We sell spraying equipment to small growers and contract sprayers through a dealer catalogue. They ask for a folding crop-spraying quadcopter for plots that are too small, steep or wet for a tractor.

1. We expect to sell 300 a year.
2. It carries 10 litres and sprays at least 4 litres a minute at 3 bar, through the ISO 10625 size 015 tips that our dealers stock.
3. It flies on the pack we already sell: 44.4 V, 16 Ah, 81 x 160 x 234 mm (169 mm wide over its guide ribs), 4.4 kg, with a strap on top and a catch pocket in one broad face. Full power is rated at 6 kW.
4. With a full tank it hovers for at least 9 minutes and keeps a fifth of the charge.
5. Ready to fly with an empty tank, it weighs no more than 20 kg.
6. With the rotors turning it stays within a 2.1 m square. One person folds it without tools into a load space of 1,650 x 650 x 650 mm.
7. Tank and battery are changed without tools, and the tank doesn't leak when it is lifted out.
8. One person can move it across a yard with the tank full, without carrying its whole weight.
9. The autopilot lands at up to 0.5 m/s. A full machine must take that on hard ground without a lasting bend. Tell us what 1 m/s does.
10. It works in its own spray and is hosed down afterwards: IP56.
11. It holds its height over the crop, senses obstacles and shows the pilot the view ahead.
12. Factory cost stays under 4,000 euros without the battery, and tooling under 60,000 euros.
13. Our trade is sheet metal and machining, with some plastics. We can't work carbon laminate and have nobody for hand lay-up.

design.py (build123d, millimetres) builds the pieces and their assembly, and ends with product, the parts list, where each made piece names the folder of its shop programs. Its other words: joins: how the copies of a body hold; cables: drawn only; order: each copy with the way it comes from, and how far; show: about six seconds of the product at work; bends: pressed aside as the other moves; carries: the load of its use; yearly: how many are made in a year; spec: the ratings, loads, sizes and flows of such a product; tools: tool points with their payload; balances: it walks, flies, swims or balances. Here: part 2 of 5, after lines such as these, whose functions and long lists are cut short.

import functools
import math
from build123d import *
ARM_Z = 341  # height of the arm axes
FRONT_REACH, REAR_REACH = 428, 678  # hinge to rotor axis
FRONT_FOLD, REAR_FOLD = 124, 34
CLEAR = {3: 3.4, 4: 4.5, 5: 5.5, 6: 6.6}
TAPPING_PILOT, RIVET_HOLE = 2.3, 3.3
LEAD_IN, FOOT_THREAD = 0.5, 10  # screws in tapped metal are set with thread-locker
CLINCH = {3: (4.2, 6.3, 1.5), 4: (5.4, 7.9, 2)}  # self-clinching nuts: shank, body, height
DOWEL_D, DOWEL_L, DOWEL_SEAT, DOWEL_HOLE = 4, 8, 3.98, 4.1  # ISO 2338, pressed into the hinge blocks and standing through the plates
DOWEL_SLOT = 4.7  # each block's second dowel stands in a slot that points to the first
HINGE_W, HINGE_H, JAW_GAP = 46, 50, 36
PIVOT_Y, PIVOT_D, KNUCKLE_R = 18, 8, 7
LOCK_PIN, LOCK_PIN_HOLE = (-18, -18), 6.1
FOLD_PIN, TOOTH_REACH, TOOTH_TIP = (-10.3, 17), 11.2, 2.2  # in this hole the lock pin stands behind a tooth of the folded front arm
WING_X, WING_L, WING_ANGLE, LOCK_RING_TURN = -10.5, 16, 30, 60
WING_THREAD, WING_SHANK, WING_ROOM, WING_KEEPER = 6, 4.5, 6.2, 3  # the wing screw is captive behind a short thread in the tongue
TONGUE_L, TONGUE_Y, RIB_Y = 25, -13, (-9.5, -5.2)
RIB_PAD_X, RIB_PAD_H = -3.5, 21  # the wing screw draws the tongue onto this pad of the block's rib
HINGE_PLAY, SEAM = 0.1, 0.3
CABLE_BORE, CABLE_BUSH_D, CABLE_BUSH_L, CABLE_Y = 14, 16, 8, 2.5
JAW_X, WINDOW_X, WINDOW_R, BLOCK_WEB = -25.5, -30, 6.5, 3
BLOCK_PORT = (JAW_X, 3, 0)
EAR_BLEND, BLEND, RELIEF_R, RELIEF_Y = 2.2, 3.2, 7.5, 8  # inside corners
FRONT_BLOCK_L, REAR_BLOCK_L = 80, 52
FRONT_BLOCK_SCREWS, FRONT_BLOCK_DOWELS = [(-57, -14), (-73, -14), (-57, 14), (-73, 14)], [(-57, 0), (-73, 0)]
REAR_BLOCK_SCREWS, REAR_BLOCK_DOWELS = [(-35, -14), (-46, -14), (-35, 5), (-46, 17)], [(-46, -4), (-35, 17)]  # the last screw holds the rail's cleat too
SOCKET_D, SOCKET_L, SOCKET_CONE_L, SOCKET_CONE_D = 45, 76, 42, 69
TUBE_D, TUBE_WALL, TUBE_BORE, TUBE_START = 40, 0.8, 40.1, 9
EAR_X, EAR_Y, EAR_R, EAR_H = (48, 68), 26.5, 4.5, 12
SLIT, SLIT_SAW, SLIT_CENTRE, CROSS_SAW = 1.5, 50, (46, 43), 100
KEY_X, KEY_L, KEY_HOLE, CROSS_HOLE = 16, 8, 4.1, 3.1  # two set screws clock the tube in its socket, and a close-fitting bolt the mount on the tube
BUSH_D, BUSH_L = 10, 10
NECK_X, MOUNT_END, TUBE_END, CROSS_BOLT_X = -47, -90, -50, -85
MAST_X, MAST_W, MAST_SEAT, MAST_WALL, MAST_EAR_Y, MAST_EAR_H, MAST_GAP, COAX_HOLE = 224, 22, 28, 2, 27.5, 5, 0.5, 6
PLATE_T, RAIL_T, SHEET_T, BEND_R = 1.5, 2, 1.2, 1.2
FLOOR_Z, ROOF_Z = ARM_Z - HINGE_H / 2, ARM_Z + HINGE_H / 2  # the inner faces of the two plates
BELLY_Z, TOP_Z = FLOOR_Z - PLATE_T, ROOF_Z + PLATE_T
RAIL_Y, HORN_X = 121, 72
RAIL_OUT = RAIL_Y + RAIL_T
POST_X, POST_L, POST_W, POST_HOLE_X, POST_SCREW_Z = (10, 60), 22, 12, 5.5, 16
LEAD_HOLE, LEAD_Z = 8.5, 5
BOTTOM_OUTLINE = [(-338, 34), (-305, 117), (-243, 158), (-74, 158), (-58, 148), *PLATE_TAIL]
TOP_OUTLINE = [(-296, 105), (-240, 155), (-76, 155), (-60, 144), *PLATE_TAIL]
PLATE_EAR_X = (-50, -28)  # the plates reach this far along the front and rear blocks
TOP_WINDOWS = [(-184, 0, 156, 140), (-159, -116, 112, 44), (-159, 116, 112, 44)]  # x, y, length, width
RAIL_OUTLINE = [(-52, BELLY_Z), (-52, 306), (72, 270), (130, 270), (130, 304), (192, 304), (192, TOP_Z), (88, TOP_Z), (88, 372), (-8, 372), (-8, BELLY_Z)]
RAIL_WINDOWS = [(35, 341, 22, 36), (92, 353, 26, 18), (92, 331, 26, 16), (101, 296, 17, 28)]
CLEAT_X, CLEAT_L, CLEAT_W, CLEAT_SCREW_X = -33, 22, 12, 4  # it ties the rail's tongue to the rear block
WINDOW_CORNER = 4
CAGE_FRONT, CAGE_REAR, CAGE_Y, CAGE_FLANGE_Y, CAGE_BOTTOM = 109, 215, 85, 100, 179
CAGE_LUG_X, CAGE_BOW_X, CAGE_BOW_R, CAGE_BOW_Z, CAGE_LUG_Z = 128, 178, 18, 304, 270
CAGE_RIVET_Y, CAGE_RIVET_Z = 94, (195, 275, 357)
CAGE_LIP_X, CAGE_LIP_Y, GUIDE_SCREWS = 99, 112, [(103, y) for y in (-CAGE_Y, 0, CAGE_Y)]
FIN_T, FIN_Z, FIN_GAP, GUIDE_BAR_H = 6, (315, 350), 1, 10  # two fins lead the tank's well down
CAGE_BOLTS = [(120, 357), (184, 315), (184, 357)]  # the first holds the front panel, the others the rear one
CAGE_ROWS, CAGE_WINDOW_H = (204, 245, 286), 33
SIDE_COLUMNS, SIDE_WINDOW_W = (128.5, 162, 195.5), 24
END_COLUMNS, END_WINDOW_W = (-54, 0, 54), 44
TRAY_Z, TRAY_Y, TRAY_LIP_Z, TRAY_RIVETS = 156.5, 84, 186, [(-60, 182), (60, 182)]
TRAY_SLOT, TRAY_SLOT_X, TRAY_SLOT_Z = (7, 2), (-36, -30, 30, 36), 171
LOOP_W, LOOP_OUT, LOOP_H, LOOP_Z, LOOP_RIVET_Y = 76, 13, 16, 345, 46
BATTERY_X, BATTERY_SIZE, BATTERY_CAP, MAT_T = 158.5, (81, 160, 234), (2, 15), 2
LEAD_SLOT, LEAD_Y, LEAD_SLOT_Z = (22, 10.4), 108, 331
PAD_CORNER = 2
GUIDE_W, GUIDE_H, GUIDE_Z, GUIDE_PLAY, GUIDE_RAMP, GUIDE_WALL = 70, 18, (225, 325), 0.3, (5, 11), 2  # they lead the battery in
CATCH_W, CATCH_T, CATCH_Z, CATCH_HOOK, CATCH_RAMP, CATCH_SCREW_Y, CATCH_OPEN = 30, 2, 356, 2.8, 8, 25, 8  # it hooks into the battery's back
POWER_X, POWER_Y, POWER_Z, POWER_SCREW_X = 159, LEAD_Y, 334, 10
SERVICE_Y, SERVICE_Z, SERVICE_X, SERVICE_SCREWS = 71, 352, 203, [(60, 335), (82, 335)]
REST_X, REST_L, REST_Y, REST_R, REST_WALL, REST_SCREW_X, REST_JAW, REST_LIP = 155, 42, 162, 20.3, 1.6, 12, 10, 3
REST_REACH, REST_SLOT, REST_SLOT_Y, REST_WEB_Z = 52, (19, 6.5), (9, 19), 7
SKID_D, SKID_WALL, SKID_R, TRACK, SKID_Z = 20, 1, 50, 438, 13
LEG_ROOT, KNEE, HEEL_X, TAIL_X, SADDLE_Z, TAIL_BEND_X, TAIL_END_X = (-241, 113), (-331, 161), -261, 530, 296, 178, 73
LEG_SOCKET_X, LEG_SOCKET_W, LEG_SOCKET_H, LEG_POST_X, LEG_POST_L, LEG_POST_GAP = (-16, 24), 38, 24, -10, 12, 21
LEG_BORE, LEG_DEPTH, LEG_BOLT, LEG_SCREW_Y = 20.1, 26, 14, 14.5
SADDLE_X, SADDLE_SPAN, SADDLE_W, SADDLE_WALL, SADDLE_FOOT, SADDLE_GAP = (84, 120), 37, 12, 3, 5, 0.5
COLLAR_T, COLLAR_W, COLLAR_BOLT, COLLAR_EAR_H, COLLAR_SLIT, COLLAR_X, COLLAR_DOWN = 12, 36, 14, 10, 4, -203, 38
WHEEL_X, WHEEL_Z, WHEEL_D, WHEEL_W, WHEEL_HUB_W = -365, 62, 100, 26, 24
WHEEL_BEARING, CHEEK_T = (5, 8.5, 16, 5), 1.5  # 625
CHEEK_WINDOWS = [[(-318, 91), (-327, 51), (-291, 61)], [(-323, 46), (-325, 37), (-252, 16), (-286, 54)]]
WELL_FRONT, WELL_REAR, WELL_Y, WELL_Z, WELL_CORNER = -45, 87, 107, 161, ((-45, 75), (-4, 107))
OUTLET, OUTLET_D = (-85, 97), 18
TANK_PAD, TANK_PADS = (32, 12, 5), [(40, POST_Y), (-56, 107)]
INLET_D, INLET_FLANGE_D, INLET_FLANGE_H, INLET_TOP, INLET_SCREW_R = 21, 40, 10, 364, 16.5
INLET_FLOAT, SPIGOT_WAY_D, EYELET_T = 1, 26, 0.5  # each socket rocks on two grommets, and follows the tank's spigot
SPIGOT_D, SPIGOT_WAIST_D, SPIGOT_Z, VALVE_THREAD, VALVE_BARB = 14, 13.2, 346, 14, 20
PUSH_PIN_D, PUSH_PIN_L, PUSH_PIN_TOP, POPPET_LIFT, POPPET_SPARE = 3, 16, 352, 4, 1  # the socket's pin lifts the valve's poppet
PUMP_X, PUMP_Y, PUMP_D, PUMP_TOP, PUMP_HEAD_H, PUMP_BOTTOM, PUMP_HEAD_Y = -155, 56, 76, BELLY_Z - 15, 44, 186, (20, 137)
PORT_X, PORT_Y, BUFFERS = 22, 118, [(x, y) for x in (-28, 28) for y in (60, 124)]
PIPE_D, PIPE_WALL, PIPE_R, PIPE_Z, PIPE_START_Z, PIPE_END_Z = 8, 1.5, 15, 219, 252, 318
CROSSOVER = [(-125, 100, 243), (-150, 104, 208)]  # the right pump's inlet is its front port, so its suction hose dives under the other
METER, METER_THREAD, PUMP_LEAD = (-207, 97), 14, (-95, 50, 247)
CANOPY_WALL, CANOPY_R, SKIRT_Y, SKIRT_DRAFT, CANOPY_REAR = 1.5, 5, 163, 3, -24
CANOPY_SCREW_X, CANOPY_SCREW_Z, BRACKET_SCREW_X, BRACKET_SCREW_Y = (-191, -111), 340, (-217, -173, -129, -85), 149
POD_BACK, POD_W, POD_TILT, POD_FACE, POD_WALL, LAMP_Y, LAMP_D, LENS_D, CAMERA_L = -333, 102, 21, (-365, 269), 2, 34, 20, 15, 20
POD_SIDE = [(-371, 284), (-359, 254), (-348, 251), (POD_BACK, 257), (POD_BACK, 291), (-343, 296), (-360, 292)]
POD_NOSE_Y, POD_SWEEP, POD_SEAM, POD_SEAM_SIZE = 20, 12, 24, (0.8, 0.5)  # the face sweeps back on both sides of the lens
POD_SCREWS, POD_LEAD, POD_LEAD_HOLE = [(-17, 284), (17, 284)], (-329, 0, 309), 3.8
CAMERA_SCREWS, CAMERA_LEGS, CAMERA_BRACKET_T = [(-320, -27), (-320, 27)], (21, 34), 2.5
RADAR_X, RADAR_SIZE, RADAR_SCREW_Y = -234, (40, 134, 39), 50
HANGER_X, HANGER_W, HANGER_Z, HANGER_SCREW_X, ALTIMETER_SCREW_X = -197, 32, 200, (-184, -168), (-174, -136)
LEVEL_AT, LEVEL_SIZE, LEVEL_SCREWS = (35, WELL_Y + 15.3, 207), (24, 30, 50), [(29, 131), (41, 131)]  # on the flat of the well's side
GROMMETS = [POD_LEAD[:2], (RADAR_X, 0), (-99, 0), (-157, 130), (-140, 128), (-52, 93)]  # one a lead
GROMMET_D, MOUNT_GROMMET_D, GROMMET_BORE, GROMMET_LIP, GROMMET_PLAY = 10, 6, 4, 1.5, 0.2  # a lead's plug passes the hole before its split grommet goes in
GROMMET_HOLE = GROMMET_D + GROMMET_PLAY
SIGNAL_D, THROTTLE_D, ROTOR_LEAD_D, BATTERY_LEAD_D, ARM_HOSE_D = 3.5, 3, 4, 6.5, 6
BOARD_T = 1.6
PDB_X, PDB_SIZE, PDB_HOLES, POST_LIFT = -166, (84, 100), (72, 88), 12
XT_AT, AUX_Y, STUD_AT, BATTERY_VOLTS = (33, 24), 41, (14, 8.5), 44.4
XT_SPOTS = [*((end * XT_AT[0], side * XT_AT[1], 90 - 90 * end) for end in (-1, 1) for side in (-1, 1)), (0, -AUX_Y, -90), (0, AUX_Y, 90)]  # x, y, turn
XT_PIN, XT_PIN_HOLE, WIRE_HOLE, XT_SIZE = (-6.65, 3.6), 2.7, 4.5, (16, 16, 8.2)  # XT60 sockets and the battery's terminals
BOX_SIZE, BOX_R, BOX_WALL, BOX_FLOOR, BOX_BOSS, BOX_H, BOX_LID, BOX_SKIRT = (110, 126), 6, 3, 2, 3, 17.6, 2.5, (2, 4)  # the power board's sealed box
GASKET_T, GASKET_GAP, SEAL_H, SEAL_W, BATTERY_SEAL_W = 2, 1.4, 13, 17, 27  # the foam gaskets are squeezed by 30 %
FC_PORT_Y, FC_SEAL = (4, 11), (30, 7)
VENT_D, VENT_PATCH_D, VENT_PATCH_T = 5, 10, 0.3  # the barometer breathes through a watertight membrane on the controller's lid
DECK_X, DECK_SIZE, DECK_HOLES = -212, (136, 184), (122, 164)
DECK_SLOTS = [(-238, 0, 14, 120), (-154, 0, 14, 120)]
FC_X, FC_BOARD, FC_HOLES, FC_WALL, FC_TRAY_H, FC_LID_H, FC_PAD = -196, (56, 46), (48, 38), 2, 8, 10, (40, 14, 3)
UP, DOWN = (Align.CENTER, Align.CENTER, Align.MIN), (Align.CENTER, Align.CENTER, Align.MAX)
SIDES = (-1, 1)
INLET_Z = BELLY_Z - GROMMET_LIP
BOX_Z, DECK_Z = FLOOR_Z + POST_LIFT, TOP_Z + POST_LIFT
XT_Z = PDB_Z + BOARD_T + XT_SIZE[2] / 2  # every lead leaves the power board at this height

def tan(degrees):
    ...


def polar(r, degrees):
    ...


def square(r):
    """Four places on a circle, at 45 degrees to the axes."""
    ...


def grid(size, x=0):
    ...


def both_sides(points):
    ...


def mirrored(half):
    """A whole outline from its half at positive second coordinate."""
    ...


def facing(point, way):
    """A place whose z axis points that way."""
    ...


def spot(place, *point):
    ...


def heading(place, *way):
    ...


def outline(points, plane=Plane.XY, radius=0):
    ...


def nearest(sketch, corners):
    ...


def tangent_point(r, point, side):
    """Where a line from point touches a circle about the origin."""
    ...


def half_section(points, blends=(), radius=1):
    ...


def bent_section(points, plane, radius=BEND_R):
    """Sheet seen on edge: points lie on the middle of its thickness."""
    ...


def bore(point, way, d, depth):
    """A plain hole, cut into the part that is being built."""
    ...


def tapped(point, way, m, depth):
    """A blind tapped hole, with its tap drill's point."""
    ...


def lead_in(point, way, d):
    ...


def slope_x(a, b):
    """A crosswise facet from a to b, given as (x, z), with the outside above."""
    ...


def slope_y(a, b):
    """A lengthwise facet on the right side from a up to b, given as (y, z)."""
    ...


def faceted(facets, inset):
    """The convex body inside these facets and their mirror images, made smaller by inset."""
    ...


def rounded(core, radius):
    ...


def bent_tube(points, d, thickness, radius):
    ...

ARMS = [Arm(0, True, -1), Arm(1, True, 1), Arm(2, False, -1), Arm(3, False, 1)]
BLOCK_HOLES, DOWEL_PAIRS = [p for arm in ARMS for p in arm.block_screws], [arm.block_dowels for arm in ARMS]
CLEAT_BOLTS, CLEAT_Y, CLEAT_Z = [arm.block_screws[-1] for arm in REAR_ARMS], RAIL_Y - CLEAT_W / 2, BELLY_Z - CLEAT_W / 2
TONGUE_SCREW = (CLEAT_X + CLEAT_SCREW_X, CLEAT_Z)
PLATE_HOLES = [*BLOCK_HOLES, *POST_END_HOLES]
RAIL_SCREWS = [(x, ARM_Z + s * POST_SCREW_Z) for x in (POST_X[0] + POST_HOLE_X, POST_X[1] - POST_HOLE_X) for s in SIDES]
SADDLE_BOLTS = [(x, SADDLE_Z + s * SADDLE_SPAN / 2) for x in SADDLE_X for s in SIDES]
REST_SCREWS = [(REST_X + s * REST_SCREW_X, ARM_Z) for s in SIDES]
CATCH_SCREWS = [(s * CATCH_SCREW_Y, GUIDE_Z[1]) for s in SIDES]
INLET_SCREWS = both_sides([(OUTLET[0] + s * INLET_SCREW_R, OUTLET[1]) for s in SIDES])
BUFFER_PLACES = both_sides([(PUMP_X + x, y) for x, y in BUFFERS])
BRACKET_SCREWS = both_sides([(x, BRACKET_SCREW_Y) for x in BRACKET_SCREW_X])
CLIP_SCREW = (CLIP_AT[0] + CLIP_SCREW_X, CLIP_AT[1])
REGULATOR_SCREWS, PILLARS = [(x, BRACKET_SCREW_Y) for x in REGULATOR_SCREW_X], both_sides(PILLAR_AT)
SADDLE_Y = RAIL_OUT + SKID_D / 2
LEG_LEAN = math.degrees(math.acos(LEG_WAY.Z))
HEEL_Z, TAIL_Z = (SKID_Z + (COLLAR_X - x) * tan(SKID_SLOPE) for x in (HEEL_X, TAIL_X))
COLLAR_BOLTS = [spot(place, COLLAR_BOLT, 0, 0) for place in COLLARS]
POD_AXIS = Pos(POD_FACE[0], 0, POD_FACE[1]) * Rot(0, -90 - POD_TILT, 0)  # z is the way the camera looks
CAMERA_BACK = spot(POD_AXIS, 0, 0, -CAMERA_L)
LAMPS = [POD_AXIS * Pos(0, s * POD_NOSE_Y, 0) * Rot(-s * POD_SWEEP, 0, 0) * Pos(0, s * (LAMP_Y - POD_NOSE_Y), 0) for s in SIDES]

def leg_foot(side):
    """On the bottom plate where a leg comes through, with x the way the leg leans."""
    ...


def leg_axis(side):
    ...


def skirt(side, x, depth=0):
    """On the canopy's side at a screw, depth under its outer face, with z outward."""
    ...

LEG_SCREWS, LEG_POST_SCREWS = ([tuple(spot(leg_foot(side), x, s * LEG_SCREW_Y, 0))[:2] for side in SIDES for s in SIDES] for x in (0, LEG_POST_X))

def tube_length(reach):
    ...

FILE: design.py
def arm_tube(reach, mast):
    with BuildPart() as tube:
        with BuildSketch(Plane.YZ):
            Circle(TUBE_D / 2)
            Circle(TUBE_D / 2 - TUBE_WALL, mode=Mode.SUBTRACT)
        extrude(amount=tube_length(reach))
        bore((reach - TUBE_START + CROSS_BOLT_X, -TUBE_D, 0), (0, 1, 0), CROSS_HOLE, 2 * TUBE_D)
        bore((KEY_X - TUBE_START, 0, -TUBE_D), (0, 0, 1), KEY_HOLE, 2 * TUBE_D)
        if mast:
            bore((MAST_X - TUBE_START, 0, -TUBE_D), (0, 0, 1), COAX_HOLE, 2 * TUBE_D)
    return tube.part


def make_front_arm_tube():
    return arm_tube(FRONT_REACH, False)


def make_rear_arm_tube():
    return arm_tube(REAR_REACH, True)


def block_outline(length):
    with BuildSketch() as plan:
        Rectangle(length, HINGE_W, align=(Align.MAX, Align.CENTER))
        with Locations((0, PIVOT_Y)):
            Circle(KNUCKLE_R)
        fillet(nearest(plan, [(0, PIVOT_Y - KNUCKLE_R), (-KNUCKLE_R, HINGE_W / 2)]), EAR_BLEND)
    return plan.sketch


def jaw_openings():
    """Between the block's ears, seen along the arm: room for the tongue and for the knuckle, with a rib between."""
    with BuildSketch(Plane.YZ.offset(JAW_X)) as openings:
        for y, align in zip(RIB_Y, (Align.MAX, Align.MIN)):
            with Locations((y, 0)):
                RectangleRounded(HINGE_W, JAW_GAP, BLEND, align=(align, Align.CENTER))
    return openings.sketch


def rib_pad():
    """The rib's pad, seen along the arm; the cutter's corners run out on both sides of it."""
    groove = (JAW_GAP - RIB_PAD_H) / 2
    with BuildSketch(Plane.YZ.offset(JAW_X)) as pad:
        with Locations((TONGUE_Y, 0)):
            Rectangle(RIB_Y[0] - TONGUE_Y, JAW_GAP - groove, align=(Align.MIN, Align.CENTER))
        with Locations(*[(RIB_Y[0], s * (JAW_GAP - groove) / 2) for s in SIDES]):
            RectangleRounded(HINGE_W, groove, BLEND, align=(Align.MAX, Align.CENTER), mode=Mode.SUBTRACT)
    return pad.sketch


def side_window(length):
    """Open toward the body."""
    with BuildSketch(Plane.XZ.offset(HINGE_W / 2 - BLOCK_WEB)) as window:
        with Locations((WINDOW_X, 0)):
            RectangleRounded(length, JAW_GAP, WINDOW_R, align=(Align.MAX, Align.CENTER))
    return window.sketch


def hinge_block(length, screws, dowels, pin_holes):
    with BuildPart() as block:
        extrude(block_outline(length), HINGE_H / 2, both=True)
        extrude(jaw_openings(), KNUCKLE_R - JAW_X, mode=Mode.SUBTRACT)
        extrude(rib_pad(), RIB_PAD_X - JAW_X)
        extrude(side_window(length), -HINGE_W, mode=Mode.SUBTRACT)
        bore(BLOCK_PORT, (-1, 0, 0), CABLE_BUSH_D, JAW_X - WINDOW_X)
        bore((WING_X, TONGUE_Y, 0), (0, 1, 0), 6, RIB_Y[1] - TONGUE_Y)
        for (x, y), d in (((0, PIVOT_Y), PIVOT_D), *((p, LOCK_PIN_HOLE) for p in pin_holes)):
            bore((x, y, -HINGE_H / 2), (0, 0, 1), d, HINGE_H)
            for s in SIDES:
                lead_in((x, y, s * HINGE_H / 2), (0, 0, -s), d)
        for d, places in ((4, screws), (DOWEL_SEAT, dowels)):
            for x, y in places:
                bore((x, y, -HINGE_H / 2), (0, 0, 1), d, HINGE_H)
    return block.part


FRONT_BLOCK = (FRONT_BLOCK_L, FRONT_BLOCK_SCREWS, FRONT_BLOCK_DOWELS, [LOCK_PIN, FOLD_PIN])
REAR_BLOCK = (REAR_BLOCK_L, REAR_BLOCK_SCREWS, REAR_BLOCK_DOWELS, [LOCK_PIN])


def make_front_block():
    return hinge_block(*FRONT_BLOCK)


def make_rear_block():
    return hinge_block(*REAR_BLOCK)


SOCKET_CONE = [(0, SOCKET_CONE_D / 2), (SOCKET_CONE_L, SOCKET_D / 2), (SOCKET_L, SOCKET_D / 2)]
HEEL = (HINGE_W / 2 - PIVOT_Y) * (1 - polar(1, FRONT_FOLD)[0]) / polar(1, FRONT_FOLD)[1]  # this corner meets the block when folded
KNUCKLE_H = JAW_GAP - 2 * HINGE_PLAY


def ear_outline():
    with BuildSketch() as plan:
        with Locations((SOCKET_CONE_L - 6, 0)):
            Rectangle(SOCKET_L - SOCKET_CONE_L + 6, HINGE_W / 2, align=Align.MIN)
        with Locations(*[(x, EAR_Y) for x in EAR_X]):
            Circle(EAR_R)
            Rectangle(2 * EAR_R, EAR_Y, align=(Align.CENTER, Align.MAX))
        fillet(nearest(plan, [(x + s * EAR_R, HINGE_W / 2) for x in EAR_X for s in SIDES]), BLEND)
    return plan.sketch


def knuckle_outline():
    """Knuckle, tooth and tongue, which lie between the block's ears."""
    tooth = Pos(0, PIVOT_Y) * Rot(0, 0, math.degrees(math.atan2(FOLD_PIN[1] - PIVOT_Y, FOLD_PIN[0])) - FRONT_FOLD)  # x points to the pin when folded
    flank, back = LOCK_PIN_HOLE / 2, (TOOTH_REACH, LOCK_PIN_HOLE / 2 + TOOTH_TIP)
    with BuildSketch() as plan:
        with Locations(tooth):
            Circle(KNUCKLE_R)
            add(outline([(0, flank), (TOOTH_REACH, flank), back, tangent_point(KNUCKLE_R, back, 1)]))
        with Locations((SEAM, 0)):
            Rectangle(HEEL, HINGE_W, align=(Align.MIN, Align.CENTER))
        with Locations((-TONGUE_L, -HINGE_W / 2)):
            Rectangle(TONGUE_L + HEEL, HINGE_W / 2 + TONGUE_Y, align=Align.MIN)
        root = tuple(spot(tooth, KNUCKLE_R - 1, flank, 0))
        fillet(nearest(plan, [(SEAM, TONGUE_Y), (SEAM, PIVOT_Y - KNUCKLE_R), (KNUCKLE_R - 2, HINGE_W / 2), root]), BLEND)
    return plan.sketch


def ear_relief():
    """The block's ears turn in here."""
    seam, heel = (SEAM, RELIEF_Y - PIVOT_Y), (HEEL, HINGE_W / 2 - PIVOT_Y)
    with BuildSketch() as plan:
        with Locations((0, PIVOT_Y)):
            Circle(RELIEF_R)
            add(outline([seam, tangent_point(RELIEF_R, seam, 1), tangent_point(RELIEF_R, heel, -1), heel, (HEEL, HINGE_W), (SEAM - 1, HINGE_W), (SEAM - 1, seam[1])]))
    return plan.sketch


@functools.cache
def make_arm_socket():
    with BuildPart() as socket:
        revolve(outline([(0, 0), *SOCKET_CONE, (SOCKET_L, 0)]), Axis.X)
        with Locations((SEAM, 0, 0)):
            Box(SOCKET_L, HINGE_W, HINGE_H, align=(Align.MIN, Align.CENTER, Align.CENTER), mode=Mode.INTERSECT)
        extrude(ear_relief(), HINGE_H, both=True, mode=Mode.SUBTRACT)
        extrude(knuckle_outline(), KNUCKLE_H / 2, both=True)
        extrude(ear_outline(), EAR_H / 2, both=True)
        bore((SOCKET_L, 0, 0), (-1, 0, 0), TUBE_BORE, SOCKET_L - TUBE_START)
        lead_in((SOCKET_L, 0, 0), (-1, 0, 0), TUBE_BORE)
        bore((TUBE_START, CABLE_Y, 0), (-1, 0, 0), CABLE_BUSH_D, 2 * TUBE_START)
        with BuildSketch():  # the clamp's sawn slit
            with Locations(SLIT_CENTRE):
                Circle(SLIT_SAW / 2)
                Rectangle(SOCKET_L, SLIT_SAW, align=(Align.MIN, Align.CENTER))
        extrude(amount=SLIT / 2, both=True, mode=Mode.SUBTRACT)
        with Locations(facing((sum(EAR_X) / 2, CROSS_SAW / 2, 0), (1, 0, 0))):  # a cut across parts it into two bands
            Cylinder(CROSS_SAW / 2, SLIT, mode=Mode.SUBTRACT)
        bore((WING_X, -HINGE_W / 2, 0), (0, 1, 0), 6, WING_KEEPER)
        bore((WING_X, TONGUE_Y, 0), (0, -1, 0), WING_ROOM, HINGE_W / 2 + TONGUE_Y - WING_KEEPER)
        bore((KEY_X, 0, -HINGE_H / 2), (0, 0, 1), 4, HINGE_H)
        for (x, y), d in (((0, PIVOT_Y), BUSH_D), (LOCK_PIN, LOCK_PIN_HOLE)):
            bore((x, y, -KNUCKLE_H / 2), (0, 0, 1), d, KNUCKLE_H)
            for s in SIDES:
                lead_in((x, y, s * KNUCKLE_H / 2), (0, 0, -s), d)
        for x in EAR_X:
            bore((x, EAR_Y, -EAR_H / 2), (0, 0, 1), CLEAR[4], EAR_H)
    return socket.part


def mast_clamp_outline():
    outside = TUBE_D / 2 + MAST_WALL
    with BuildSketch() as plan:
        Circle(outside)
        Rectangle(MAST_W, 2 * MAST_SEAT)
        Rectangle(2 * MAST_EAR_Y + 9, 2 * MAST_EAR_H)
        Circle(TUBE_D / 2, mode=Mode.SUBTRACT)
        split(bisect_by=Plane.XZ.offset(-MAST_GAP), keep=Keep.BOTTOM)
        fillet(nearest(plan, [(s * x, y) for s in SIDES for x, y in ((outside, MAST_EAR_H), (MAST_W / 2, outside - 3))]), BLEND)
    return plan.sketch


def make_mast_clamp():
    """Half a collar on the arm: the tube runs along z, the antenna's seat faces +y."""
    with BuildPart() as clamp:
        extrude(mast_clamp_outline(), MAST_W / 2, both=True)
        bore((0, MAST_SEAT, 0), (0, -1, 0), 10, 12)  # M10 x 1
        for s in SIDES:
            bore((s * MAST_EAR_Y, 0, 0), (0, 1, 0), CLEAR[3], MAST_EAR_H)
    return clamp.part


def make_arm_rest():
    """The clip that holds a folded rear arm with about 60 N: the arm runs along x, the rail lies at y = 0."""
    centre, top, outside = REST_Y - RAIL_OUT, TOP_Z - ARM_Z, REST_R + REST_WALL
    mouth = math.sqrt(REST_R ** 2 - REST_JAW ** 2)
    lip = [(0, mouth), (REST_LIP, mouth + REST_LIP), (REST_LIP, mouth + REST_LIP + REST_WALL * 1.4), (-REST_WALL, mouth + REST_WALL)]
    with BuildPart() as rest:
        with BuildSketch(Plane.YZ):
            Rectangle(REST_REACH, 2 * top, align=(Align.MIN, Align.CENTER))
            with Locations((REST_WALL, 0)):
                Rectangle(REST_REACH, 2 * (top - REST_WALL), align=(Align.MIN, Align.CENTER), mode=Mode.SUBTRACT)
            with Locations(*[(0, s * REST_WEB_Z) for s in SIDES]):
                Rectangle(centre, REST_WALL, align=(Align.MIN, Align.CENTER))
            with Locations((centre, 0), (centre + REST_JAW - REST_WALL / 2, 0)):  # struts brace each jaw against its wall
                Rectangle(REST_WALL, 2 * top)
            with Locations((centre, 0)):
                Circle(outside)
                Circle(REST_R, mode=Mode.SUBTRACT)
            with Locations((centre + REST_JAW, 0)):  # the jaws end well past the middle, and their lips spring over the tube
                Rectangle(outside, 2 * outside, align=(Align.MIN, Align.CENTER), mode=Mode.SUBTRACT)
                add([outline([(x, s * y) for x, y in lip]) for s in SIDES])
        extrude(amount=REST_L / 2, both=True)
        with Locations(*[(0, y, top) for y in REST_SLOT_Y]):  # a packing strap can go through these
            Box(*REST_SLOT, REST_WALL, align=DOWN, mode=Mode.SUBTRACT)
        for s in SIDES:
            bore((s * REST_SCREW_X, 0, 0), (0, 1, 0), CLEAR[3], REST_WALL)
    return rest.part


# ---- Centre frame
def plate_outline(half):
    with BuildSketch() as plan:
        add(outline(mirrored(half)))
        for arm in ARMS:  # an ear along each hinge block
            end, length = (PLATE_EAR_X[0], FRONT_BLOCK_L) if arm.front else (PLATE_EAR_X[1], REAR_BLOCK_L)
            with Locations(Pos(0, 0, -ARM_Z) * arm.hinge * Pos(end, 0, 0)):
                Rectangle(length + end, HINGE_W, align=(Align.MAX, Align.CENTER))
        with Locations(*PLATE_HOLES):
            Circle(CLEAR[4] / 2, mode=Mode.SUBTRACT)
        with Locations(*BRACKET_SCREWS, *PILLARS):
            Circle(CLEAR[3] / 2, mode=Mode.SUBTRACT)
        for (x0, y0), (x1, y1) in DOWEL_PAIRS:
            with Locations((x0, y0)):
                Circle(DOWEL_HOLE / 2, mode=Mode.SUBTRACT)
            with Locations((x1, y1)):
                SlotOverall(DOWEL_SLOT, DOWEL_HOLE, rotation=math.degrees(math.atan2(y1 - y0, x1 - x0)), mode=Mode.SUBTRACT)
    return plan.sketch


def make_bottom_plate():
    with BuildPart() as plate:
        with BuildSketch():
            add(plate_outline(BOTTOM_OUTLINE))
            m3 = [*CAMERA_SCREWS, *both_sides([(RADAR_X, RADAR_SCREW_Y)]), *grid(PDB_HOLES, PDB_X), *((x, 0) for x in HANGER_SCREW_X)]
            for d, places in ((CLEAR[3], m3), (CLEAR[4], [*BUFFER_PLACES, *LEG_SCREWS, CLIP_SCREW]), (GROMMET_HOLE, GROMMETS), (METER_THREAD + 0.4, both_sides([METER])),
                              (MOUNT_GROMMET_D + GROMMET_PLAY, INLET_SCREWS), (INLET_D + 2 * INLET_FLOAT, both_sides([OUTLET]))):
                with Locations(*places):
                    Circle(d / 2, mode=Mode.SUBTRACT)
            with Locations(*[Pos(0, 0, -FLOOR_Z) * leg_foot(side) * Pos(-1, 0, 0) for side in SIDES]):
                SlotOverall(31, SKID_D + 0.6, mode=Mode.SUBTRACT)
        extrude(amount=PLATE_T)
    return plate.part


def make_top_plate():
    with BuildPart() as plate:
        with BuildSketch():
            add(plate_outline(TOP_OUTLINE))
            for x, y, length, width in TOP_WINDOWS:
                with Locations((x, y)):
                    RectangleRounded(length, width, 14, mode=Mode.SUBTRACT)
            with Locations(*grid(DECK_HOLES, DECK_X)):
                Circle(CLEAR[3] / 2, mode=Mode.SUBTRACT)
            with Locations(*LEG_POST_SCREWS):
                Circle(CLEAR[4] / 2, mode=Mode.SUBTRACT)
            with Locations(*both_sides([OUTLET])):
                Circle(SPIGOT_WAY_D / 2, mode=Mode.SUBTRACT)
        extrude(amount=PLATE_T)
    return plate.part

def make_deck():
    with BuildPart() as deck:
        with BuildSketch():
            RectangleRounded(*DECK_SIZE, 7)
            for x, y, length, width in DECK_SLOTS:
                with Locations((x - DECK_X, y)):
                    SlotOverall(width, length, rotation=90, mode=Mode.SUBTRACT)
            with Locations(*grid(DECK_HOLES)):
                Circle(CLEAR[3] / 2, mode=Mode.SUBTRACT)
        extrude(amount=SHEET_T)
    return deck.part


def make_frame_post():
    with BuildPart() as post:
        Box(POST_L, POST_W, HINGE_H)
        for s in SIDES:
            tapped((-POST_HOLE_X, 0, s * HINGE_H / 2), (0, 0, -s), 4, FOOT_THREAD)
            bore((POST_HOLE_X, -POST_W / 2, s * POST_SCREW_Z), (0, 1, 0), 4, POST_W)
            bore((-POST_L / 2, 0, s * LEAD_Z), (1, 0, 0), LEAD_HOLE, POST_L)  # for a bush and a lead
    return post.part


CLEAT_BOLT_AT = (CLEAT_BOLTS[1][0] - CLEAT_X, CLEAT_BOLTS[1][1] - CLEAT_Y)


def make_rail_cleat():
    """The right one; the left one is turned over."""
    with BuildPart() as cleat:
        Box(CLEAT_L, CLEAT_W, CLEAT_W)
        bore((*CLEAT_BOLT_AT, -CLEAT_W / 2), (0, 0, 1), CLEAR[4], CLEAT_W)
        bore((CLEAT_SCREW_X, -CLEAT_W / 2, 0), (0, 1, 0), 4, CLEAT_W)
    return cleat.part


def make_side_rail():
    """In the flat: x as on the aircraft, y its height."""
    with BuildPart() as rail:
        with BuildSketch():
            add(outline(RAIL_OUTLINE, radius=1.5))
            for x, z, length, height in RAIL_WINDOWS:
                with Locations((x, z)):
                    RectangleRounded(length, height, WINDOW_CORNER, mode=Mode.SUBTRACT)
            with Locations(*RAIL_SCREWS, TONGUE_SCREW, *SADDLE_BOLTS, *CAGE_BOLTS):
                Circle(CLEAR[4] / 2, mode=Mode.SUBTRACT)
            with Locations(*REST_SCREWS):
                Circle(CLEAR[3] / 2, mode=Mode.SUBTRACT)
        extrude(amount=RAIL_T)
    return rail.part


def make_canopy_bracket():
    """A channel that carries the canopy, and the shear between the two plates. The right one, about the middle of its length."""
    lean, inner = tan(SKIRT_DRAFT), spot(skirt(1, 0, CANOPY_WALL + SHEET_T / 2), 0, 0, 0)
    middle, levels = sum(CANOPY_SCREW_X) / 2, (FLOOR_Z + SHEET_T / 2, ROOF_Z - SHEET_T / 2)
    lips = [(BRACKET_SCREW_Y - 5, z) for z in levels]
    path = [lips[0], *((inner.Y + (inner.Z - z) * lean, z) for z in levels), lips[1]]
    with BuildPart() as bracket:
        extrude(bent_section(path, Plane.YZ), BRACKET_SCREW_X[-1] - middle + 8, both=True)
        for x in BRACKET_SCREW_X:
            bore((x - middle, BRACKET_SCREW_Y, FLOOR_Z), (0, 0, 1), CLINCH[3][0], HINGE_H)
        with Locations(*[skirt(1, x - middle) for x in CANOPY_SCREW_X]):
            Cylinder(CLINCH[4][0] / 2, 10, mode=Mode.SUBTRACT)
    return bracket.part


# ---- Battery cage
def end_lattice(x):
    """Windows and rivet holes of the cage's front and rear panel."""
    with BuildSketch(Plane.YZ.offset(x)) as holes:
        with Locations(*[(y, z + 2) for y in END_COLUMNS for z in CAGE_ROWS[1:]], *[(y, CAGE_ROWS[0]) for y in END_COLUMNS]):
            RectangleRounded(END_WINDOW_W, CAGE_WINDOW_H - 9, WINDOW_CORNER)
        with Locations(*[(s * CAGE_RIVET_Y, z) for s in SIDES for z in CAGE_RIVET_Z], *TRAY_RIVETS):
            Circle(RIVET_HOLE / 2)
    return holes.sketch


def make_cage_front():
    x, y, back, top = CAGE_FRONT + SHEET_T / 2, RAIL_Y - SHEET_T / 2, CAGE_FRONT + SHEET_T, TOP_Z - BEND_R - SHEET_T - 2
    lip = [(back, TOP_Z), (CAGE_LIP_X, TOP_Z), (CAGE_LIP_X, TOP_Z - SHEET_T), (CAGE_FRONT, TOP_Z - SHEET_T), (CAGE_FRONT, top), (back, top)]
    with BuildPart() as panel:
        extrude(bent_section(mirrored([(CAGE_LUG_X, y), (x, y)]), Plane.XY.offset(CAGE_LUG_Z)), top - CAGE_LUG_Z, dir=(0, 0, 1))
        with BuildSketch(Plane.XZ) as section:
            add(outline(lip))
            for corner, radius in ((lip[0], BEND_R + SHEET_T), (lip[3], BEND_R)):
                fillet(nearest(section.sketch_local, [corner]), radius)
        extrude(amount=CAGE_LIP_Y, both=True)
        for screw in GUIDE_SCREWS:
            bore((*screw, TOP_Z), (0, 0, -1), CLEAR[3], SHEET_T)
        with Locations((x, 0, CAGE_BOTTOM - 3)):
            Box(SHEET_T, 2 * CAGE_FLANGE_Y, CAGE_LUG_Z - CAGE_BOTTOM + 3, align=UP)
        extrude(end_lattice(x), SHEET_T, both=True, mode=Mode.SUBTRACT)
        with BuildSketch(Plane.YZ.offset(x)):  # the battery leads pass here
            with Locations(*[(s * LEAD_Y, LEAD_SLOT_Z) for s in SIDES]):
                SlotOverall(*LEAD_SLOT, rotation=90)
        extrude(amount=SHEET_T, both=True, mode=Mode.SUBTRACT)
        for bolt_x, z in (*SADDLE_BOLTS[2:], CAGE_BOLTS[0]):
            bore((bolt_x, -RAIL_Y, z), (0, 1, 0), CLEAR[4], 2 * RAIL_Y)
    return panel.part


def make_cage_rear():
    x, y = CAGE_REAR - SHEET_T / 2, RAIL_Y - SHEET_T / 2
    with BuildPart() as panel:
        extrude(bent_section([(CAGE_BOW_X, -y), (x, -y), (x, y), (CAGE_BOW_X, y)], Plane.XY.offset(CAGE_BOW_Z), CAGE_BOW_R), TOP_Z - CAGE_BOW_Z, dir=(0, 0, 1))
        with Locations((x, 0, CAGE_BOTTOM - 3)):
            Box(SHEET_T, 2 * CAGE_FLANGE_Y, CAGE_BOW_Z - CAGE_BOTTOM + 3, align=UP)
        extrude(end_lattice(x), SHEET_T, both=True, mode=Mode.SUBTRACT)
        for bolt_x, z in CAGE_BOLTS[1:]:
            bore((bolt_x, -RAIL_Y, z), (0, 1, 0), CLEAR[4], 2 * RAIL_Y)
        for s in SIDES:
            bore((CAGE_REAR, s * LOOP_RIVET_Y, LOOP_Z), (-1, 0, 0), RIVET_HOLE, SHEET_T)
        for screw_y, z in (*SERVICE_SCREWS, *CATCH_SCREWS):
            bore((CAGE_REAR, screw_y, z), (-1, 0, 0), CLEAR[3], SHEET_T)
        bore((CAGE_REAR, SERVICE_Y, SERVICE_Z), (-1, 0, 0), GROMMET_HOLE, SHEET_T)
    return panel.part


CAGE_X = (CAGE_FRONT + CAGE_REAR) / 2


def make_cage_side():
    """The right one, about the middle of the cage."""
    x, y = (CAGE_REAR - CAGE_FRONT - 3 * SHEET_T) / 2, CAGE_Y + SHEET_T / 2
    with BuildPart() as panel:
        extrude(bent_section([(-x, CAGE_FLANGE_Y), (-x, y), (x, y), (x, CAGE_FLANGE_Y)], Plane.XY.offset(CAGE_BOTTOM)), TOP_Z - 2 - CAGE_BOTTOM, dir=(0, 0, 1))
        with BuildSketch(Plane.XZ.offset(-y)):
            with Locations(*[(column - CAGE_X, z) for column in SIDE_COLUMNS for z in CAGE_ROWS]):
                RectangleRounded(SIDE_WINDOW_W - 2, CAGE_WINDOW_H, WINDOW_CORNER)
            with Locations(*[(POWER_X - CAGE_X + s * POWER_SCREW_X, POWER_Z - 20) for s in SIDES]):
                Circle(CLEAR[3] / 2)
            with Locations(*[(s * (SERVICE_X - CAGE_X), SERVICE_Z) for s in SIDES]):  # the bus lead passes the rear one
                Circle(GROMMET_HOLE / 2)
        extrude(amount=SHEET_T, both=True, mode=Mode.SUBTRACT)
        for z in CAGE_RIVET_Z:
            bore((-x - SHEET_T, CAGE_RIVET_Y, z), (1, 0, 0), RIVET_HOLE, 2 * (x + SHEET_T))
    return panel.part


def make_battery_tray():
    x, y, z = (CAGE_REAR - CAGE_FRONT - 3 * SHEET_T) / 2, TRAY_Y - SHEET_T / 2, TRAY_Z + SHEET_T / 2
    relief = BEND_R + SHEET_T + 1
    with BuildPart() as tray:
        extrude(bent_section([(-x, TRAY_LIP_Z + 2), (-x, z), (x, z), (x, TRAY_LIP_Z + 2)], Plane.XZ), y - relief, both=True)
        extrude(bent_section([(-y, CAGE_BOTTOM - 1), (-y, z), (y, z), (y, CAGE_BOTTOM - 1)], Plane.YZ), x - relief + 1, both=True)
        for rivet_y, rivet_z in TRAY_RIVETS:
            bore((-x - SHEET_T, rivet_y, rivet_z), (1, 0, 0), RIVET_HOLE, 2 * (x + SHEET_T))
        with BuildSketch(Plane.XZ):
            with Locations(*[(slot_x, TRAY_SLOT_Z) for slot_x in TRAY_SLOT_X]):
                SlotOverall(*TRAY_SLOT, rotation=90)
        extrude(amount=TRAY_Y, both=True, mode=Mode.SUBTRACT)
        with BuildSketch(Plane.XY.offset(z)):  # drain
            RectangleRounded(50, 90, 10)
        extrude(amount=SHEET_T, both=True, mode=Mode.SUBTRACT)
    return tray.part


def make_strap_loop():
    x0, x1, y = SHEET_T / 2, LOOP_OUT - SHEET_T / 2, (LOOP_W - SHEET_T) / 2
    half = [(x0, LOOP_RIVET_Y + 5), (x0, y), (x1, y)]
    with BuildPart() as loop:
        extrude(bent_section(mirrored(half), Plane.XY), LOOP_H / 2, both=True)
        for s in SIDES:
            bore((0, s * LOOP_RIVET_Y, 0), (1, 0, 0), RIVET_HOLE, SHEET_T)
    return loop.part


def pad(length, width, thickness):
    with BuildPart() as piece:
        with BuildSketch():
            RectangleRounded(length, width, PAD_CORNER)
        extrude(amount=thickness)
    return piece.part


GUIDE_FRONT, GUIDE_REAR = (abs(x - BATTERY_X) - BATTERY_SIZE[0] / 2 - GUIDE_PLAY for x in (CAGE_FRONT + SHEET_T, CAGE_REAR - SHEET_T))


def battery_guide(depth, cored):
    """Stands out along +x from a panel at x = 0, with a ramp on top; it is cored from the panel's side."""
    top, (run, drop) = GUIDE_H / 2, GUIDE_RAMP
    side = [(0, -top), (depth, -top), (depth, top - drop), (depth - run, top), (0, top)]
    with BuildPart() as guide:
        extrude(outline(side, Plane.XZ), GUIDE_W / 2, both=True)
        with BuildSketch(Plane.XZ):
            add(outline([(-GUIDE_H, -top), *side[1:4], (-GUIDE_H, top)]))
            offset(amount=-GUIDE_WALL, kind=Kind.INTERSECTION)
        extrude(amount=cored / 2, both=True, mode=Mode.SUBTRACT)
    return guide.part


def make_front_guide():
    return battery_guide(GUIDE_FRONT, GUIDE_W - 2 * GUIDE_WALL)


def make_rear_guide():
    return battery_guide(GUIDE_REAR, GUIDE_W - 2 * GUIDE_WALL)


GUIDE_SEATS = [Pos(x, 0, z) * Rot(0, 0, turn) for x, turn in ((CAGE_FRONT + SHEET_T, 0), (CAGE_REAR - SHEET_T, 180)) for z in GUIDE_Z]
CATCH_X, CATCH_ROOT = CAGE_REAR - SHEET_T - GUIDE_REAR, GUIDE_Z[1] + GUIDE_H / 2


def make_battery_catch():
    """The upper rear guide, with a hook that the battery's foot pushes aside; a thumb on its tab frees the battery."""
    back, tip, ramp_top = CATCH_X + CATCH_T, CATCH_X - CATCH_HOOK, CATCH_Z + CATCH_RAMP
    hook = [(CATCH_X, CATCH_ROOT), (CATCH_X, CATCH_Z), (tip, CATCH_Z), (tip, CATCH_Z + 1), (CATCH_X, ramp_top), (back + 1, TOP_Z), (back + 4, TOP_Z),
            (back, ramp_top - 3), (back, CATCH_ROOT + 2), (back + 2, CATCH_ROOT)]
    with BuildPart() as catch:
        with Locations(GUIDE_SEATS[-1]):
            add(battery_guide(GUIDE_REAR, CATCH_W))
        with Locations((CATCH_X, 0, GUIDE_Z[1])):
            Box(GUIDE_RAMP[0] + 1, CATCH_W, GUIDE_H, align=(Align.MIN, Align.CENTER, Align.CENTER))
        extrude(outline(hook, Plane.XZ), CATCH_W / 2, both=True)
        for y, z in CATCH_SCREWS:
            bore((CAGE_REAR - SHEET_T, y, z), (-1, 0, 0), TAPPING_PILOT, 9.5)
    return catch.part


def make_tank_guide():
    """A bar under the lip of the cage's front panel, with two fins that stand behind the tank's well."""
    top, face = TOP_Z - SHEET_T, WELL_REAR + FIN_GAP
    head = [(CAGE_FRONT, top - BEND_R), (CAGE_FRONT - BEND_R, top), (CAGE_LIP_X, top)]
    with BuildPart() as guide:
        extrude(outline([*head, (CAGE_LIP_X, top - GUIDE_BAR_H), (CAGE_FRONT, top - GUIDE_BAR_H)], Plane.XZ), CAGE_Y, both=True)
        for s in SIDES:
            with BuildSketch(Plane.XZ.offset(s * CAGE_Y)):
                add(outline([*head, (face, FIN_Z[1]), (face, FIN_Z[0]), (CAGE_FRONT, FIN_Z[0])]))
                with Locations(((face + CAGE_FRONT) / 2, sum(FIN_Z) / 2 + 1)):
                    SlotOverall(FIN_Z[1] - FIN_Z[0] - 6, 13, rotation=90, mode=Mode.SUBTRACT)
            extrude(amount=FIN_T / 2, both=True)
        for screw in GUIDE_SCREWS:
            bore((*screw, top), (0, 0, -1), TAPPING_PILOT, GUIDE_BAR_H)
    return guide.part


def make_battery_mat():
    return pad(76, 26, MAT_T)


def make_tank_pad():
    return pad(*TANK_PAD)


def make_damping_pad():
    return pad(*FC_PAD)


# ---- Landing gear
def skid_path(side):
    y = TRACK / 2
    points = [tuple(spot(leg_axis(1), 0, 0, LEG_DEPTH)), (KNEE[0], y, KNEE[1]), (HEEL_X, y, HEEL_Z), (TAIL_X, y, TAIL_Z), (TAIL_BEND_X, SADDLE_Y, SADDLE_Z), (TAIL_END_X, SADDLE_Y, SADDLE_Z)]
    return [(x, side * y, z) for x, y, z in points]


def skid(side):
    with BuildPart() as tube:
        add(bent_tube(skid_path(side), SKID_D, SKID_WALL, SKID_R))
        with Locations(leg_axis(side) * Pos(0, 0, LEG_BOLT) * Rot(90, 0, 0)):
            Cylinder(CLEAR[4] / 2, 2 * SKID_D, mode=Mode.SUBTRACT)
    return tube.part


def make_left_skid():
    return skid(-1)


def make_right_skid():
    return skid(1)


def make_leg_socket():
    """Stands on the bottom plate; its posts reach the top plate, and the front arm's leads pass between them."""
    (front, rear), leg = LEG_SOCKET_X, Rot(0, LEG_LEAN, 0)
    with BuildPart() as socket:
        with Locations(((front + rear) / 2, 0, 0)):
            Box(rear - front, LEG_SOCKET_W, LEG_SOCKET_H, align=UP)
        with BuildSketch(Plane.XY.offset(LEG_SOCKET_H)):
            with Locations((LEG_POST_X, 0)):
                Rectangle(LEG_POST_L, LEG_SOCKET_W)
                Rectangle(LEG_POST_L, LEG_POST_GAP, mode=Mode.SUBTRACT)
        extrude(amount=HINGE_H - LEG_SOCKET_H)
        bore(spot(leg, 0, 0, -LEG_BORE), heading(leg, 0, 0, 1), LEG_BORE, 3 * LEG_BORE)
        bore(spot(leg, 0, -LEG_SOCKET_W / 2, LEG_BOLT), (0, 1, 0), CLEAR[4], LEG_SOCKET_W)
        for s in SIDES:
            tapped((0, s * LEG_SCREW_Y, 0), (0, 0, 1), 4, FOOT_THREAD)
            tapped((LEG_POST_X, s * LEG_SCREW_Y, HINGE_H), (0, 0, -1), 4, FOOT_THREAD)
    return socket.part


def make_saddle():
    """The tube runs along z; the feet lie toward -y."""
    foot = SADDLE_GAP - SKID_D / 2
    with BuildPart() as saddle:
        with BuildSketch():
            Circle(SKID_D / 2 + SADDLE_WALL)
            Rectangle(SKID_D + 2 * SADDLE_WALL, -foot, align=(Align.CENTER, Align.MAX))
            with Locations((0, foot)):
                Rectangle(SADDLE_SPAN + 10, SADDLE_FOOT, align=(Align.CENTER, Align.MIN))
                Rectangle(SADDLE_SPAN, SKID_D, align=(Align.CENTER, Align.MAX), mode=Mode.SUBTRACT)
            Circle(SKID_D / 2, mode=Mode.SUBTRACT)
            Rectangle(SKID_D, SKID_D, align=(Align.CENTER, Align.MAX), mode=Mode.SUBTRACT)
        extrude(amount=SADDLE_W / 2, both=True)
        for s in SIDES:
            bore((s * SADDLE_SPAN / 2, foot, 0), (0, 1, 0), CLEAR[4], SADDLE_FOOT)
    return saddle.part


def make_skid_collar():
    """The tube runs along z; the slit and the bolt lie toward +x."""
    with BuildPart() as collar:
        with BuildSketch() as plan:
            Circle(SKID_Z)
            with Locations((COLLAR_BOLT, 0)):
                RectangleRounded(COLLAR_EAR_H, COLLAR_W, 1)
            fillet(nearest(plan, both_sides([(COLLAR_BOLT - COLLAR_EAR_H / 2, SKID_D / 2)])), 1.8)
            Circle(SKID_D / 2, mode=Mode.SUBTRACT)
            Rectangle(2 * COLLAR_BOLT, COLLAR_SLIT, align=(Align.MIN, Align.CENTER), mode=Mode.SUBTRACT)
        extrude(amount=COLLAR_T / 2, both=True)
        bore((COLLAR_BOLT, -COLLAR_W / 2, 0), (0, 1, 0), CLEAR[4], COLLAR_W)
    return collar.part


def make_wheel_cheek():
    """In the flat: x as on the aircraft, y its height."""
    with BuildPart() as cheek:
        with BuildSketch():
            with BuildLine():
                Polyline((-232, 33), (-197, 33), (-195, 31), (-195, 3), (-232, 3))
                ThreePointArc((-232, 3), (-305, 15), (-373, 48))
                ThreePointArc((-373, 48), (-381, 64), (-366, 78))
                ThreePointArc((-366, 78), (-341, 94), (-333, 114))
                Polyline((-333, 114), (-335, 126), (-308, 136), (-274, 63))
                ThreePointArc((-274, 63), (-256, 42), (-232, 33))
            make_face()
            for window in CHEEK_WINDOWS:
                add(outline(window, radius=1.5), mode=Mode.SUBTRACT)
            with Locations(*[(p.X, p.Z) for p in COLLAR_BOLTS]):
                Circle(CLEAR[4] / 2, mode=Mode.SUBTRACT)
            with Locations((WHEEL_X, WHEEL_Z)):
                Circle(5.2 / 2, mode=Mode.SUBTRACT)
        extrude(amount=CHEEK_T)
    return cheek.part


# ---- Spray system
INLET_TOP_H = INLET_TOP - INLET_Z
INLET_OUTSIDE = [(INLET_FLANGE_D / 2, -INLET_FLANGE_H), (INLET_FLANGE_D / 2, 0), (INLET_D / 2, 0), (INLET_D / 2, INLET_TOP_H)]
INLET_SEAT, FUNNEL_D, FUNNEL_H, INLET_BORE, CARTRIDGE_D, CARTRIDGE_L = SPIGOT_D + 0.2, 19, 5, 13, 14, 16
SPIDER_TOP, SPIDER_T, SPIDER_HOLE, SPIDER_R, PUSH_PIN_SEAT = SPIGOT_Z - 4 - INLET_Z, 8, 3.2, 4.6, PUSH_PIN_D - 0.1  # the floor that holds the pin
PUSH_PIN_Z = PUSH_PIN_TOP - PUSH_PIN_L - INLET_Z
INLET_ABOVE = [(FUNNEL_D / 2, INLET_TOP_H), (INLET_SEAT / 2, INLET_TOP_H - FUNNEL_H), (INLET_SEAT / 2, SPIDER_TOP)]
INLET_BELOW = [(CARTRIDGE_D / 2 + LEAD_IN, -INLET_FLANGE_H), (CARTRIDGE_D / 2, LEAD_IN - INLET_FLANGE_H), (CARTRIDGE_D / 2, CARTRIDGE_L - INLET_FLANGE_H),
               (INLET_BORE / 2, CARTRIDGE_L - INLET_FLANGE_H), (INLET_BORE / 2, SPIDER_TOP - SPIDER_T)]


def make_tank_socket():
    """The spigot's O-ring is 6 mm down the bore before the pin meets the poppet; the liquid goes round the pin through four holes."""
    with BuildPart() as socket:
        revolve(half_section([*INLET_OUTSIDE, *INLET_ABOVE, (0, SPIDER_TOP), (0, SPIDER_TOP - SPIDER_T), *INLET_BELOW[::-1]]), Axis.Z)
        bore((0, 0, SPIDER_TOP), (0, 0, -1), PUSH_PIN_SEAT, SPIDER_TOP - PUSH_PIN_Z)
        for x, y in square(SPIDER_R):
            bore((x, y, SPIDER_TOP), (0, 0, -1), SPIDER_HOLE, SPIDER_T)
        for s in SIDES:
            bore((s * INLET_SCREW_R, 0, 0), (0, 0, -1), TAPPING_PILOT, INLET_FLANGE_H)
    return socket.part


def pump_hose(side, port, riser, between=()):
    """From a pump's front (-1) or rear (1) port down, across and up to a tank socket or a flow meter."""
    x = PUMP_X + port * PORT_X
    near, far = (between[-1][2], between[0][2]) if between else (PIPE_Z, PIPE_Z)
    way = [(x, PORT_Y, PIPE_START_Z), (x, PORT_Y, near), *between[::-1], (*riser, far), (*riser, PIPE_END_Z)]
    return bent_tube([(x, side * y, z) for x, y, z in way], PIPE_D, PIPE_WALL, PIPE_R)


def make_left_suction_hose():
    return pump_hose(-1, 1, OUTLET)


def make_left_delivery_hose():
    return pump_hose(-1, -1, METER)


def make_right_suction_hose():
    return pump_hose(1, -1, OUTLET, CROSSOVER)


def make_right_delivery_hose():
    return pump_hose(1, 1, METER)


# ---- Camera pod, hangers and the flight controller's case
def pod_core(open_back):
    """The pod less its wall."""
    around = [slope_x(b, a) for a, b in zip(POD_SIDE, POD_SIDE[1:] + POD_SIDE[:1]) if not open_back or a[0] != b[0]]
    ends = [((0, POD_W / 2, 0), (0, 1, 0)), slope_y((POD_W / 2, 281), (39, 296)), ((0, POD_W / 2, 262), (0, 0.7, -0.7)), (LAMPS[1].position, heading(LAMPS[1], 0, 0, 1))]
    return faceted([*around, *ends], POD_WALL)


@functools.cache
def make_camera_pod():
    with BuildPart() as seam:  # between the housing and the wedge that tilts it
        with Locations(POD_AXIS * Pos(0, 0, -POD_SEAM)):
            Box(POD_W, 2 * POD_W, POD_SEAM_SIZE[0])
        add(rounded(pod_core(False), POD_WALL - POD_SEAM_SIZE[1]), mode=Mode.SUBTRACT)
    with BuildPart() as pod:
        add(rounded(pod_core(False), POD_WALL))
        add(seam.part, mode=Mode.SUBTRACT)
        add(pod_core(True), mode=Mode.SUBTRACT)
        for y, z in POD_SCREWS:
            with Locations(facing((POD_BACK, y, z), (-1, 0, 0))):
                Cylinder(3.5, 33, align=UP)
            bore((POD_BACK, y, z), (-1, 0, 0), TAPPING_PILOT, 11)
        for place, d in ((POD_AXIS, LENS_D), *((lamp, LAMP_D) for lamp in LAMPS)):
            with Locations(place * Pos(0, 0, -1)):
                Cylinder(d / 2 + 1.5, 8, align=DOWN)
                Cylinder(d / 2 + 0.15, 16, mode=Mode.SUBTRACT)
        bore(CAMERA_BACK, Vector(POD_LEAD) - CAMERA_BACK, POD_LEAD_HOLE, 30)  # the lead is sealed in here
    return pod.part


def make_camera_bracket():
    """Of nylon, like the pod: the obstacle radar looks through it."""
    back, under, end, top = POD_BACK + CAMERA_BRACKET_T, BELLY_Z - CAMERA_BRACKET_T, CAMERA_SCREWS[0][0] + 7, 291
    leg = [(POD_BACK, top), (POD_BACK, BELLY_Z), (end, BELLY_Z), (end, under), (back + 3, under), (back, under - 3), (back, top)]
    with BuildPart() as bracket:
        extrude(outline(leg, Plane.XZ), CAMERA_LEGS[1], both=True)
        with Locations((POD_BACK, 0, top)):
            Box(60, 2 * CAMERA_LEGS[0], 40, align=UP, mode=Mode.SUBTRACT)
        with BuildSketch(Plane.YZ.offset(POD_BACK)):  # closes the pod
            add(outline([(-42, top), (-50, 280), (-50, 263), (-43, 256), (43, 256), (50, 263), (50, 280), (42, top)]))
            with Locations(*POD_SCREWS):
                Circle(CLEAR[3] / 2, mode=Mode.SUBTRACT)
        extrude(amount=CAMERA_BRACKET_T)
        for screw in CAMERA_SCREWS:
            bore((*screw, BELLY_Z), (0, 0, -1), CLEAR[3], CAMERA_BRACKET_T)
    return bracket.part


def make_radar_hanger():
    x, top, bottom = HANGER_X + SHEET_T / 2, BELLY_Z - SHEET_T / 2, HANGER_Z + SHEET_T / 2
    with BuildPart() as hanger:
        extrude(bent_section([(HANGER_SCREW_X[1] + 7, top), (x, top), (x, bottom), (ALTIMETER_SCREW_X[1] + 8, bottom)], Plane.XZ), HANGER_W / 2, both=True)
        for screw_x in HANGER_SCREW_X:
            bore((screw_x, 0, BELLY_Z), (0, 0, -1), CLEAR[3], SHEET_T)
        for screw_x in ALTIMETER_SCREW_X:
            bore((screw_x, 0, HANGER_Z), (0, 0, 1), CLEAR[3], SHEET_T)
        bore((PUMP_X, 0, HANGER_Z), (0, 0, 1), 8, SHEET_T)
    return hanger.part


LEVEL_TOP, LEVEL_HANGER_SCREWS = LEVEL_AT[2] + LEVEL_SIZE[2], RAIL_SCREWS[::2]


def make_sensor_hanger():
    """Hangs from the right rail's two lower screws."""
    y, foot, neck = RAIL_OUT + SHEET_T / 2, LEVEL_TOP + SHEET_T / 2, LEVEL_TOP + 8
    (x0, z), (x1, _) = LEVEL_HANGER_SCREWS
    front, rear = (LEVEL_AT[0] + s * LEVEL_SIZE[0] / 2 for s in SIDES)
    with BuildPart() as hanger:
        extrude(bent_section([(y, neck), (y, foot), (LEVEL_AT[1] + LEVEL_SIZE[1] / 2, foot)], Plane.YZ.offset(front)), LEVEL_SIZE[0], dir=(1, 0, 0))
        with BuildSketch(Plane.XZ.offset(-RAIL_OUT)):
            add(outline([(front, neck), (rear, neck), (x1 + 6, z - 6), (x1 + 6, z + 6), (x0 - 6, z + 6), (x0 - 6, z - 6)]))
            with Locations(*LEVEL_HANGER_SCREWS):
                Circle(CLEAR[4] / 2, mode=Mode.SUBTRACT)
        extrude(amount=-SHEET_T)
        for screw in LEVEL_SCREWS:
            bore((*screw, LEVEL_TOP), (0, 0, 1), CLEAR[3], SHEET_T)
    return hanger.part


FC_CASE = (FC_BOARD[0] + 1 + 2 * FC_WALL, FC_BOARD[1] + 1 + 2 * FC_WALL)


def case_half(height, pillar_d, hole_d):
    """A tray that stands on z = 0, with a pillar under each hole of the board."""
    with BuildPart() as half:
        with BuildSketch():
            RectangleRounded(*FC_CASE, 4)
        extrude(amount=height)
        with BuildSketch(Plane.XY.offset(FC_WALL)):
            RectangleRounded(FC_CASE[0] - 2 * FC_WALL, FC_CASE[1] - 2 * FC_WALL, 2)
            with Locations(*grid(FC_HOLES)):
                Circle(pillar_d / 2, mode=Mode.SUBTRACT)
        extrude(amount=height, mode=Mode.SUBTRACT)
        with Locations(*grid(FC_HOLES)):
            Cylinder(hole_d / 2, height, align=UP, mode=Mode.SUBTRACT)
    return half.part


def make_controller_tray():
    with BuildPart() as tray:
        add(case_half(FC_TRAY_H + BOARD_T - GASKET_GAP, 7, TAPPING_PILOT))
        with Locations((0, 0, FC_TRAY_H)):  # the board lies on the pillars
            Box(FC_BOARD[0] - 0.5, FC_BOARD[1] - 0.5, BOARD_T, align=UP, mode=Mode.SUBTRACT)
    return tray.part


def make_controller_lid():
    """Drawn open side up."""
    with BuildPart() as lid:
        add(case_half(FC_LID_H, 7, CLEAR[3]))
        with Locations(*[(s * FC_CASE[0] / 2, 0, FC_LID_H) for s in SIDES]):  # the leads' seals go in here
            Box(4 * FC_WALL, *FC_SEAL, align=DOWN, mode=Mode.SUBTRACT)
        bore((0, 0, 0), (0, 0, 1), VENT_D, FC_WALL)
    return lid.part


def make_vent_patch():
    with BuildPart() as patch:
        Cylinder(VENT_PATCH_D / 2, VENT_PATCH_T, align=UP)
    return patch.part


def gasket(size, radius, width):
    with BuildPart() as frame:
        with BuildSketch():
            RectangleRounded(*size, radius)
            RectangleRounded(size[0] - 2 * width, size[1] - 2 * width, radius - width, mode=Mode.SUBTRACT)
        extrude(amount=GASKET_T)
    return frame.part


def make_controller_gasket():
    return gasket(FC_CASE, 4, FC_WALL)


def make_power_gasket():
    return gasket(BOX_SIZE, BOX_R, BOX_WALL)


def lead_seal(width, height, thickness, below, leads):
    """Fills a notch in a wall, and is stretched over its leads (x, d), which lie on y = 0."""
    with BuildPart() as seal:
        with BuildSketch():
            with Locations((0, -below)):
                Rectangle(width, height, align=(Align.CENTER, Align.MIN))
            for x, d in leads:
                with Locations((x, 0)):
                    Circle(d / 2, mode=Mode.SUBTRACT)
        extrude(amount=thickness)
    return seal.part

def make_controller_seal():
    return lead_seal(*FC_SEAL, FC_WALL, FC_SEAL[1] / 2, [(s * y, d) for s in SIDES for y, d in zip(FC_PORT_Y, (SIGNAL_D, THROTTLE_D))])


def box_seal(width, leads):
    return lead_seal(width, SEAL_H, BOX_WALL, XT_Z - (BOX_Z + BOX_H - SEAL_H), leads)


def make_rotor_seal():
    return box_seal(SEAL_W, [(s * XT_PIN[1], ROTOR_LEAD_D) for s in SIDES])


def make_feed_seal():
    return box_seal(SEAL_W, [(0, SIGNAL_D)])


def make_battery_seal():
    return box_seal(BATTERY_SEAL_W, [(s * STUD_AT[1], BATTERY_LEAD_D) for s in SIDES])


def box_port(x, y, turn):
    """On the inside of the box's wall, in line with a socket: z points out and y up."""
    at = (x, math.copysign(BOX_SIZE[1] / 2 - BOX_WALL, y)) if turn % 180 else (math.copysign(BOX_SIZE[0] / 2 - BOX_WALL, x), y)
    return Pos(*at, XT_Z - BOX_Z) * Rot(0, 0, turn) * Plane.YZ.location


BOX_PORTS = [box_port(*socket) for socket in (*XT_SPOTS, (STUD_AT[0], 0, 0))]  # rotors, feeds, battery
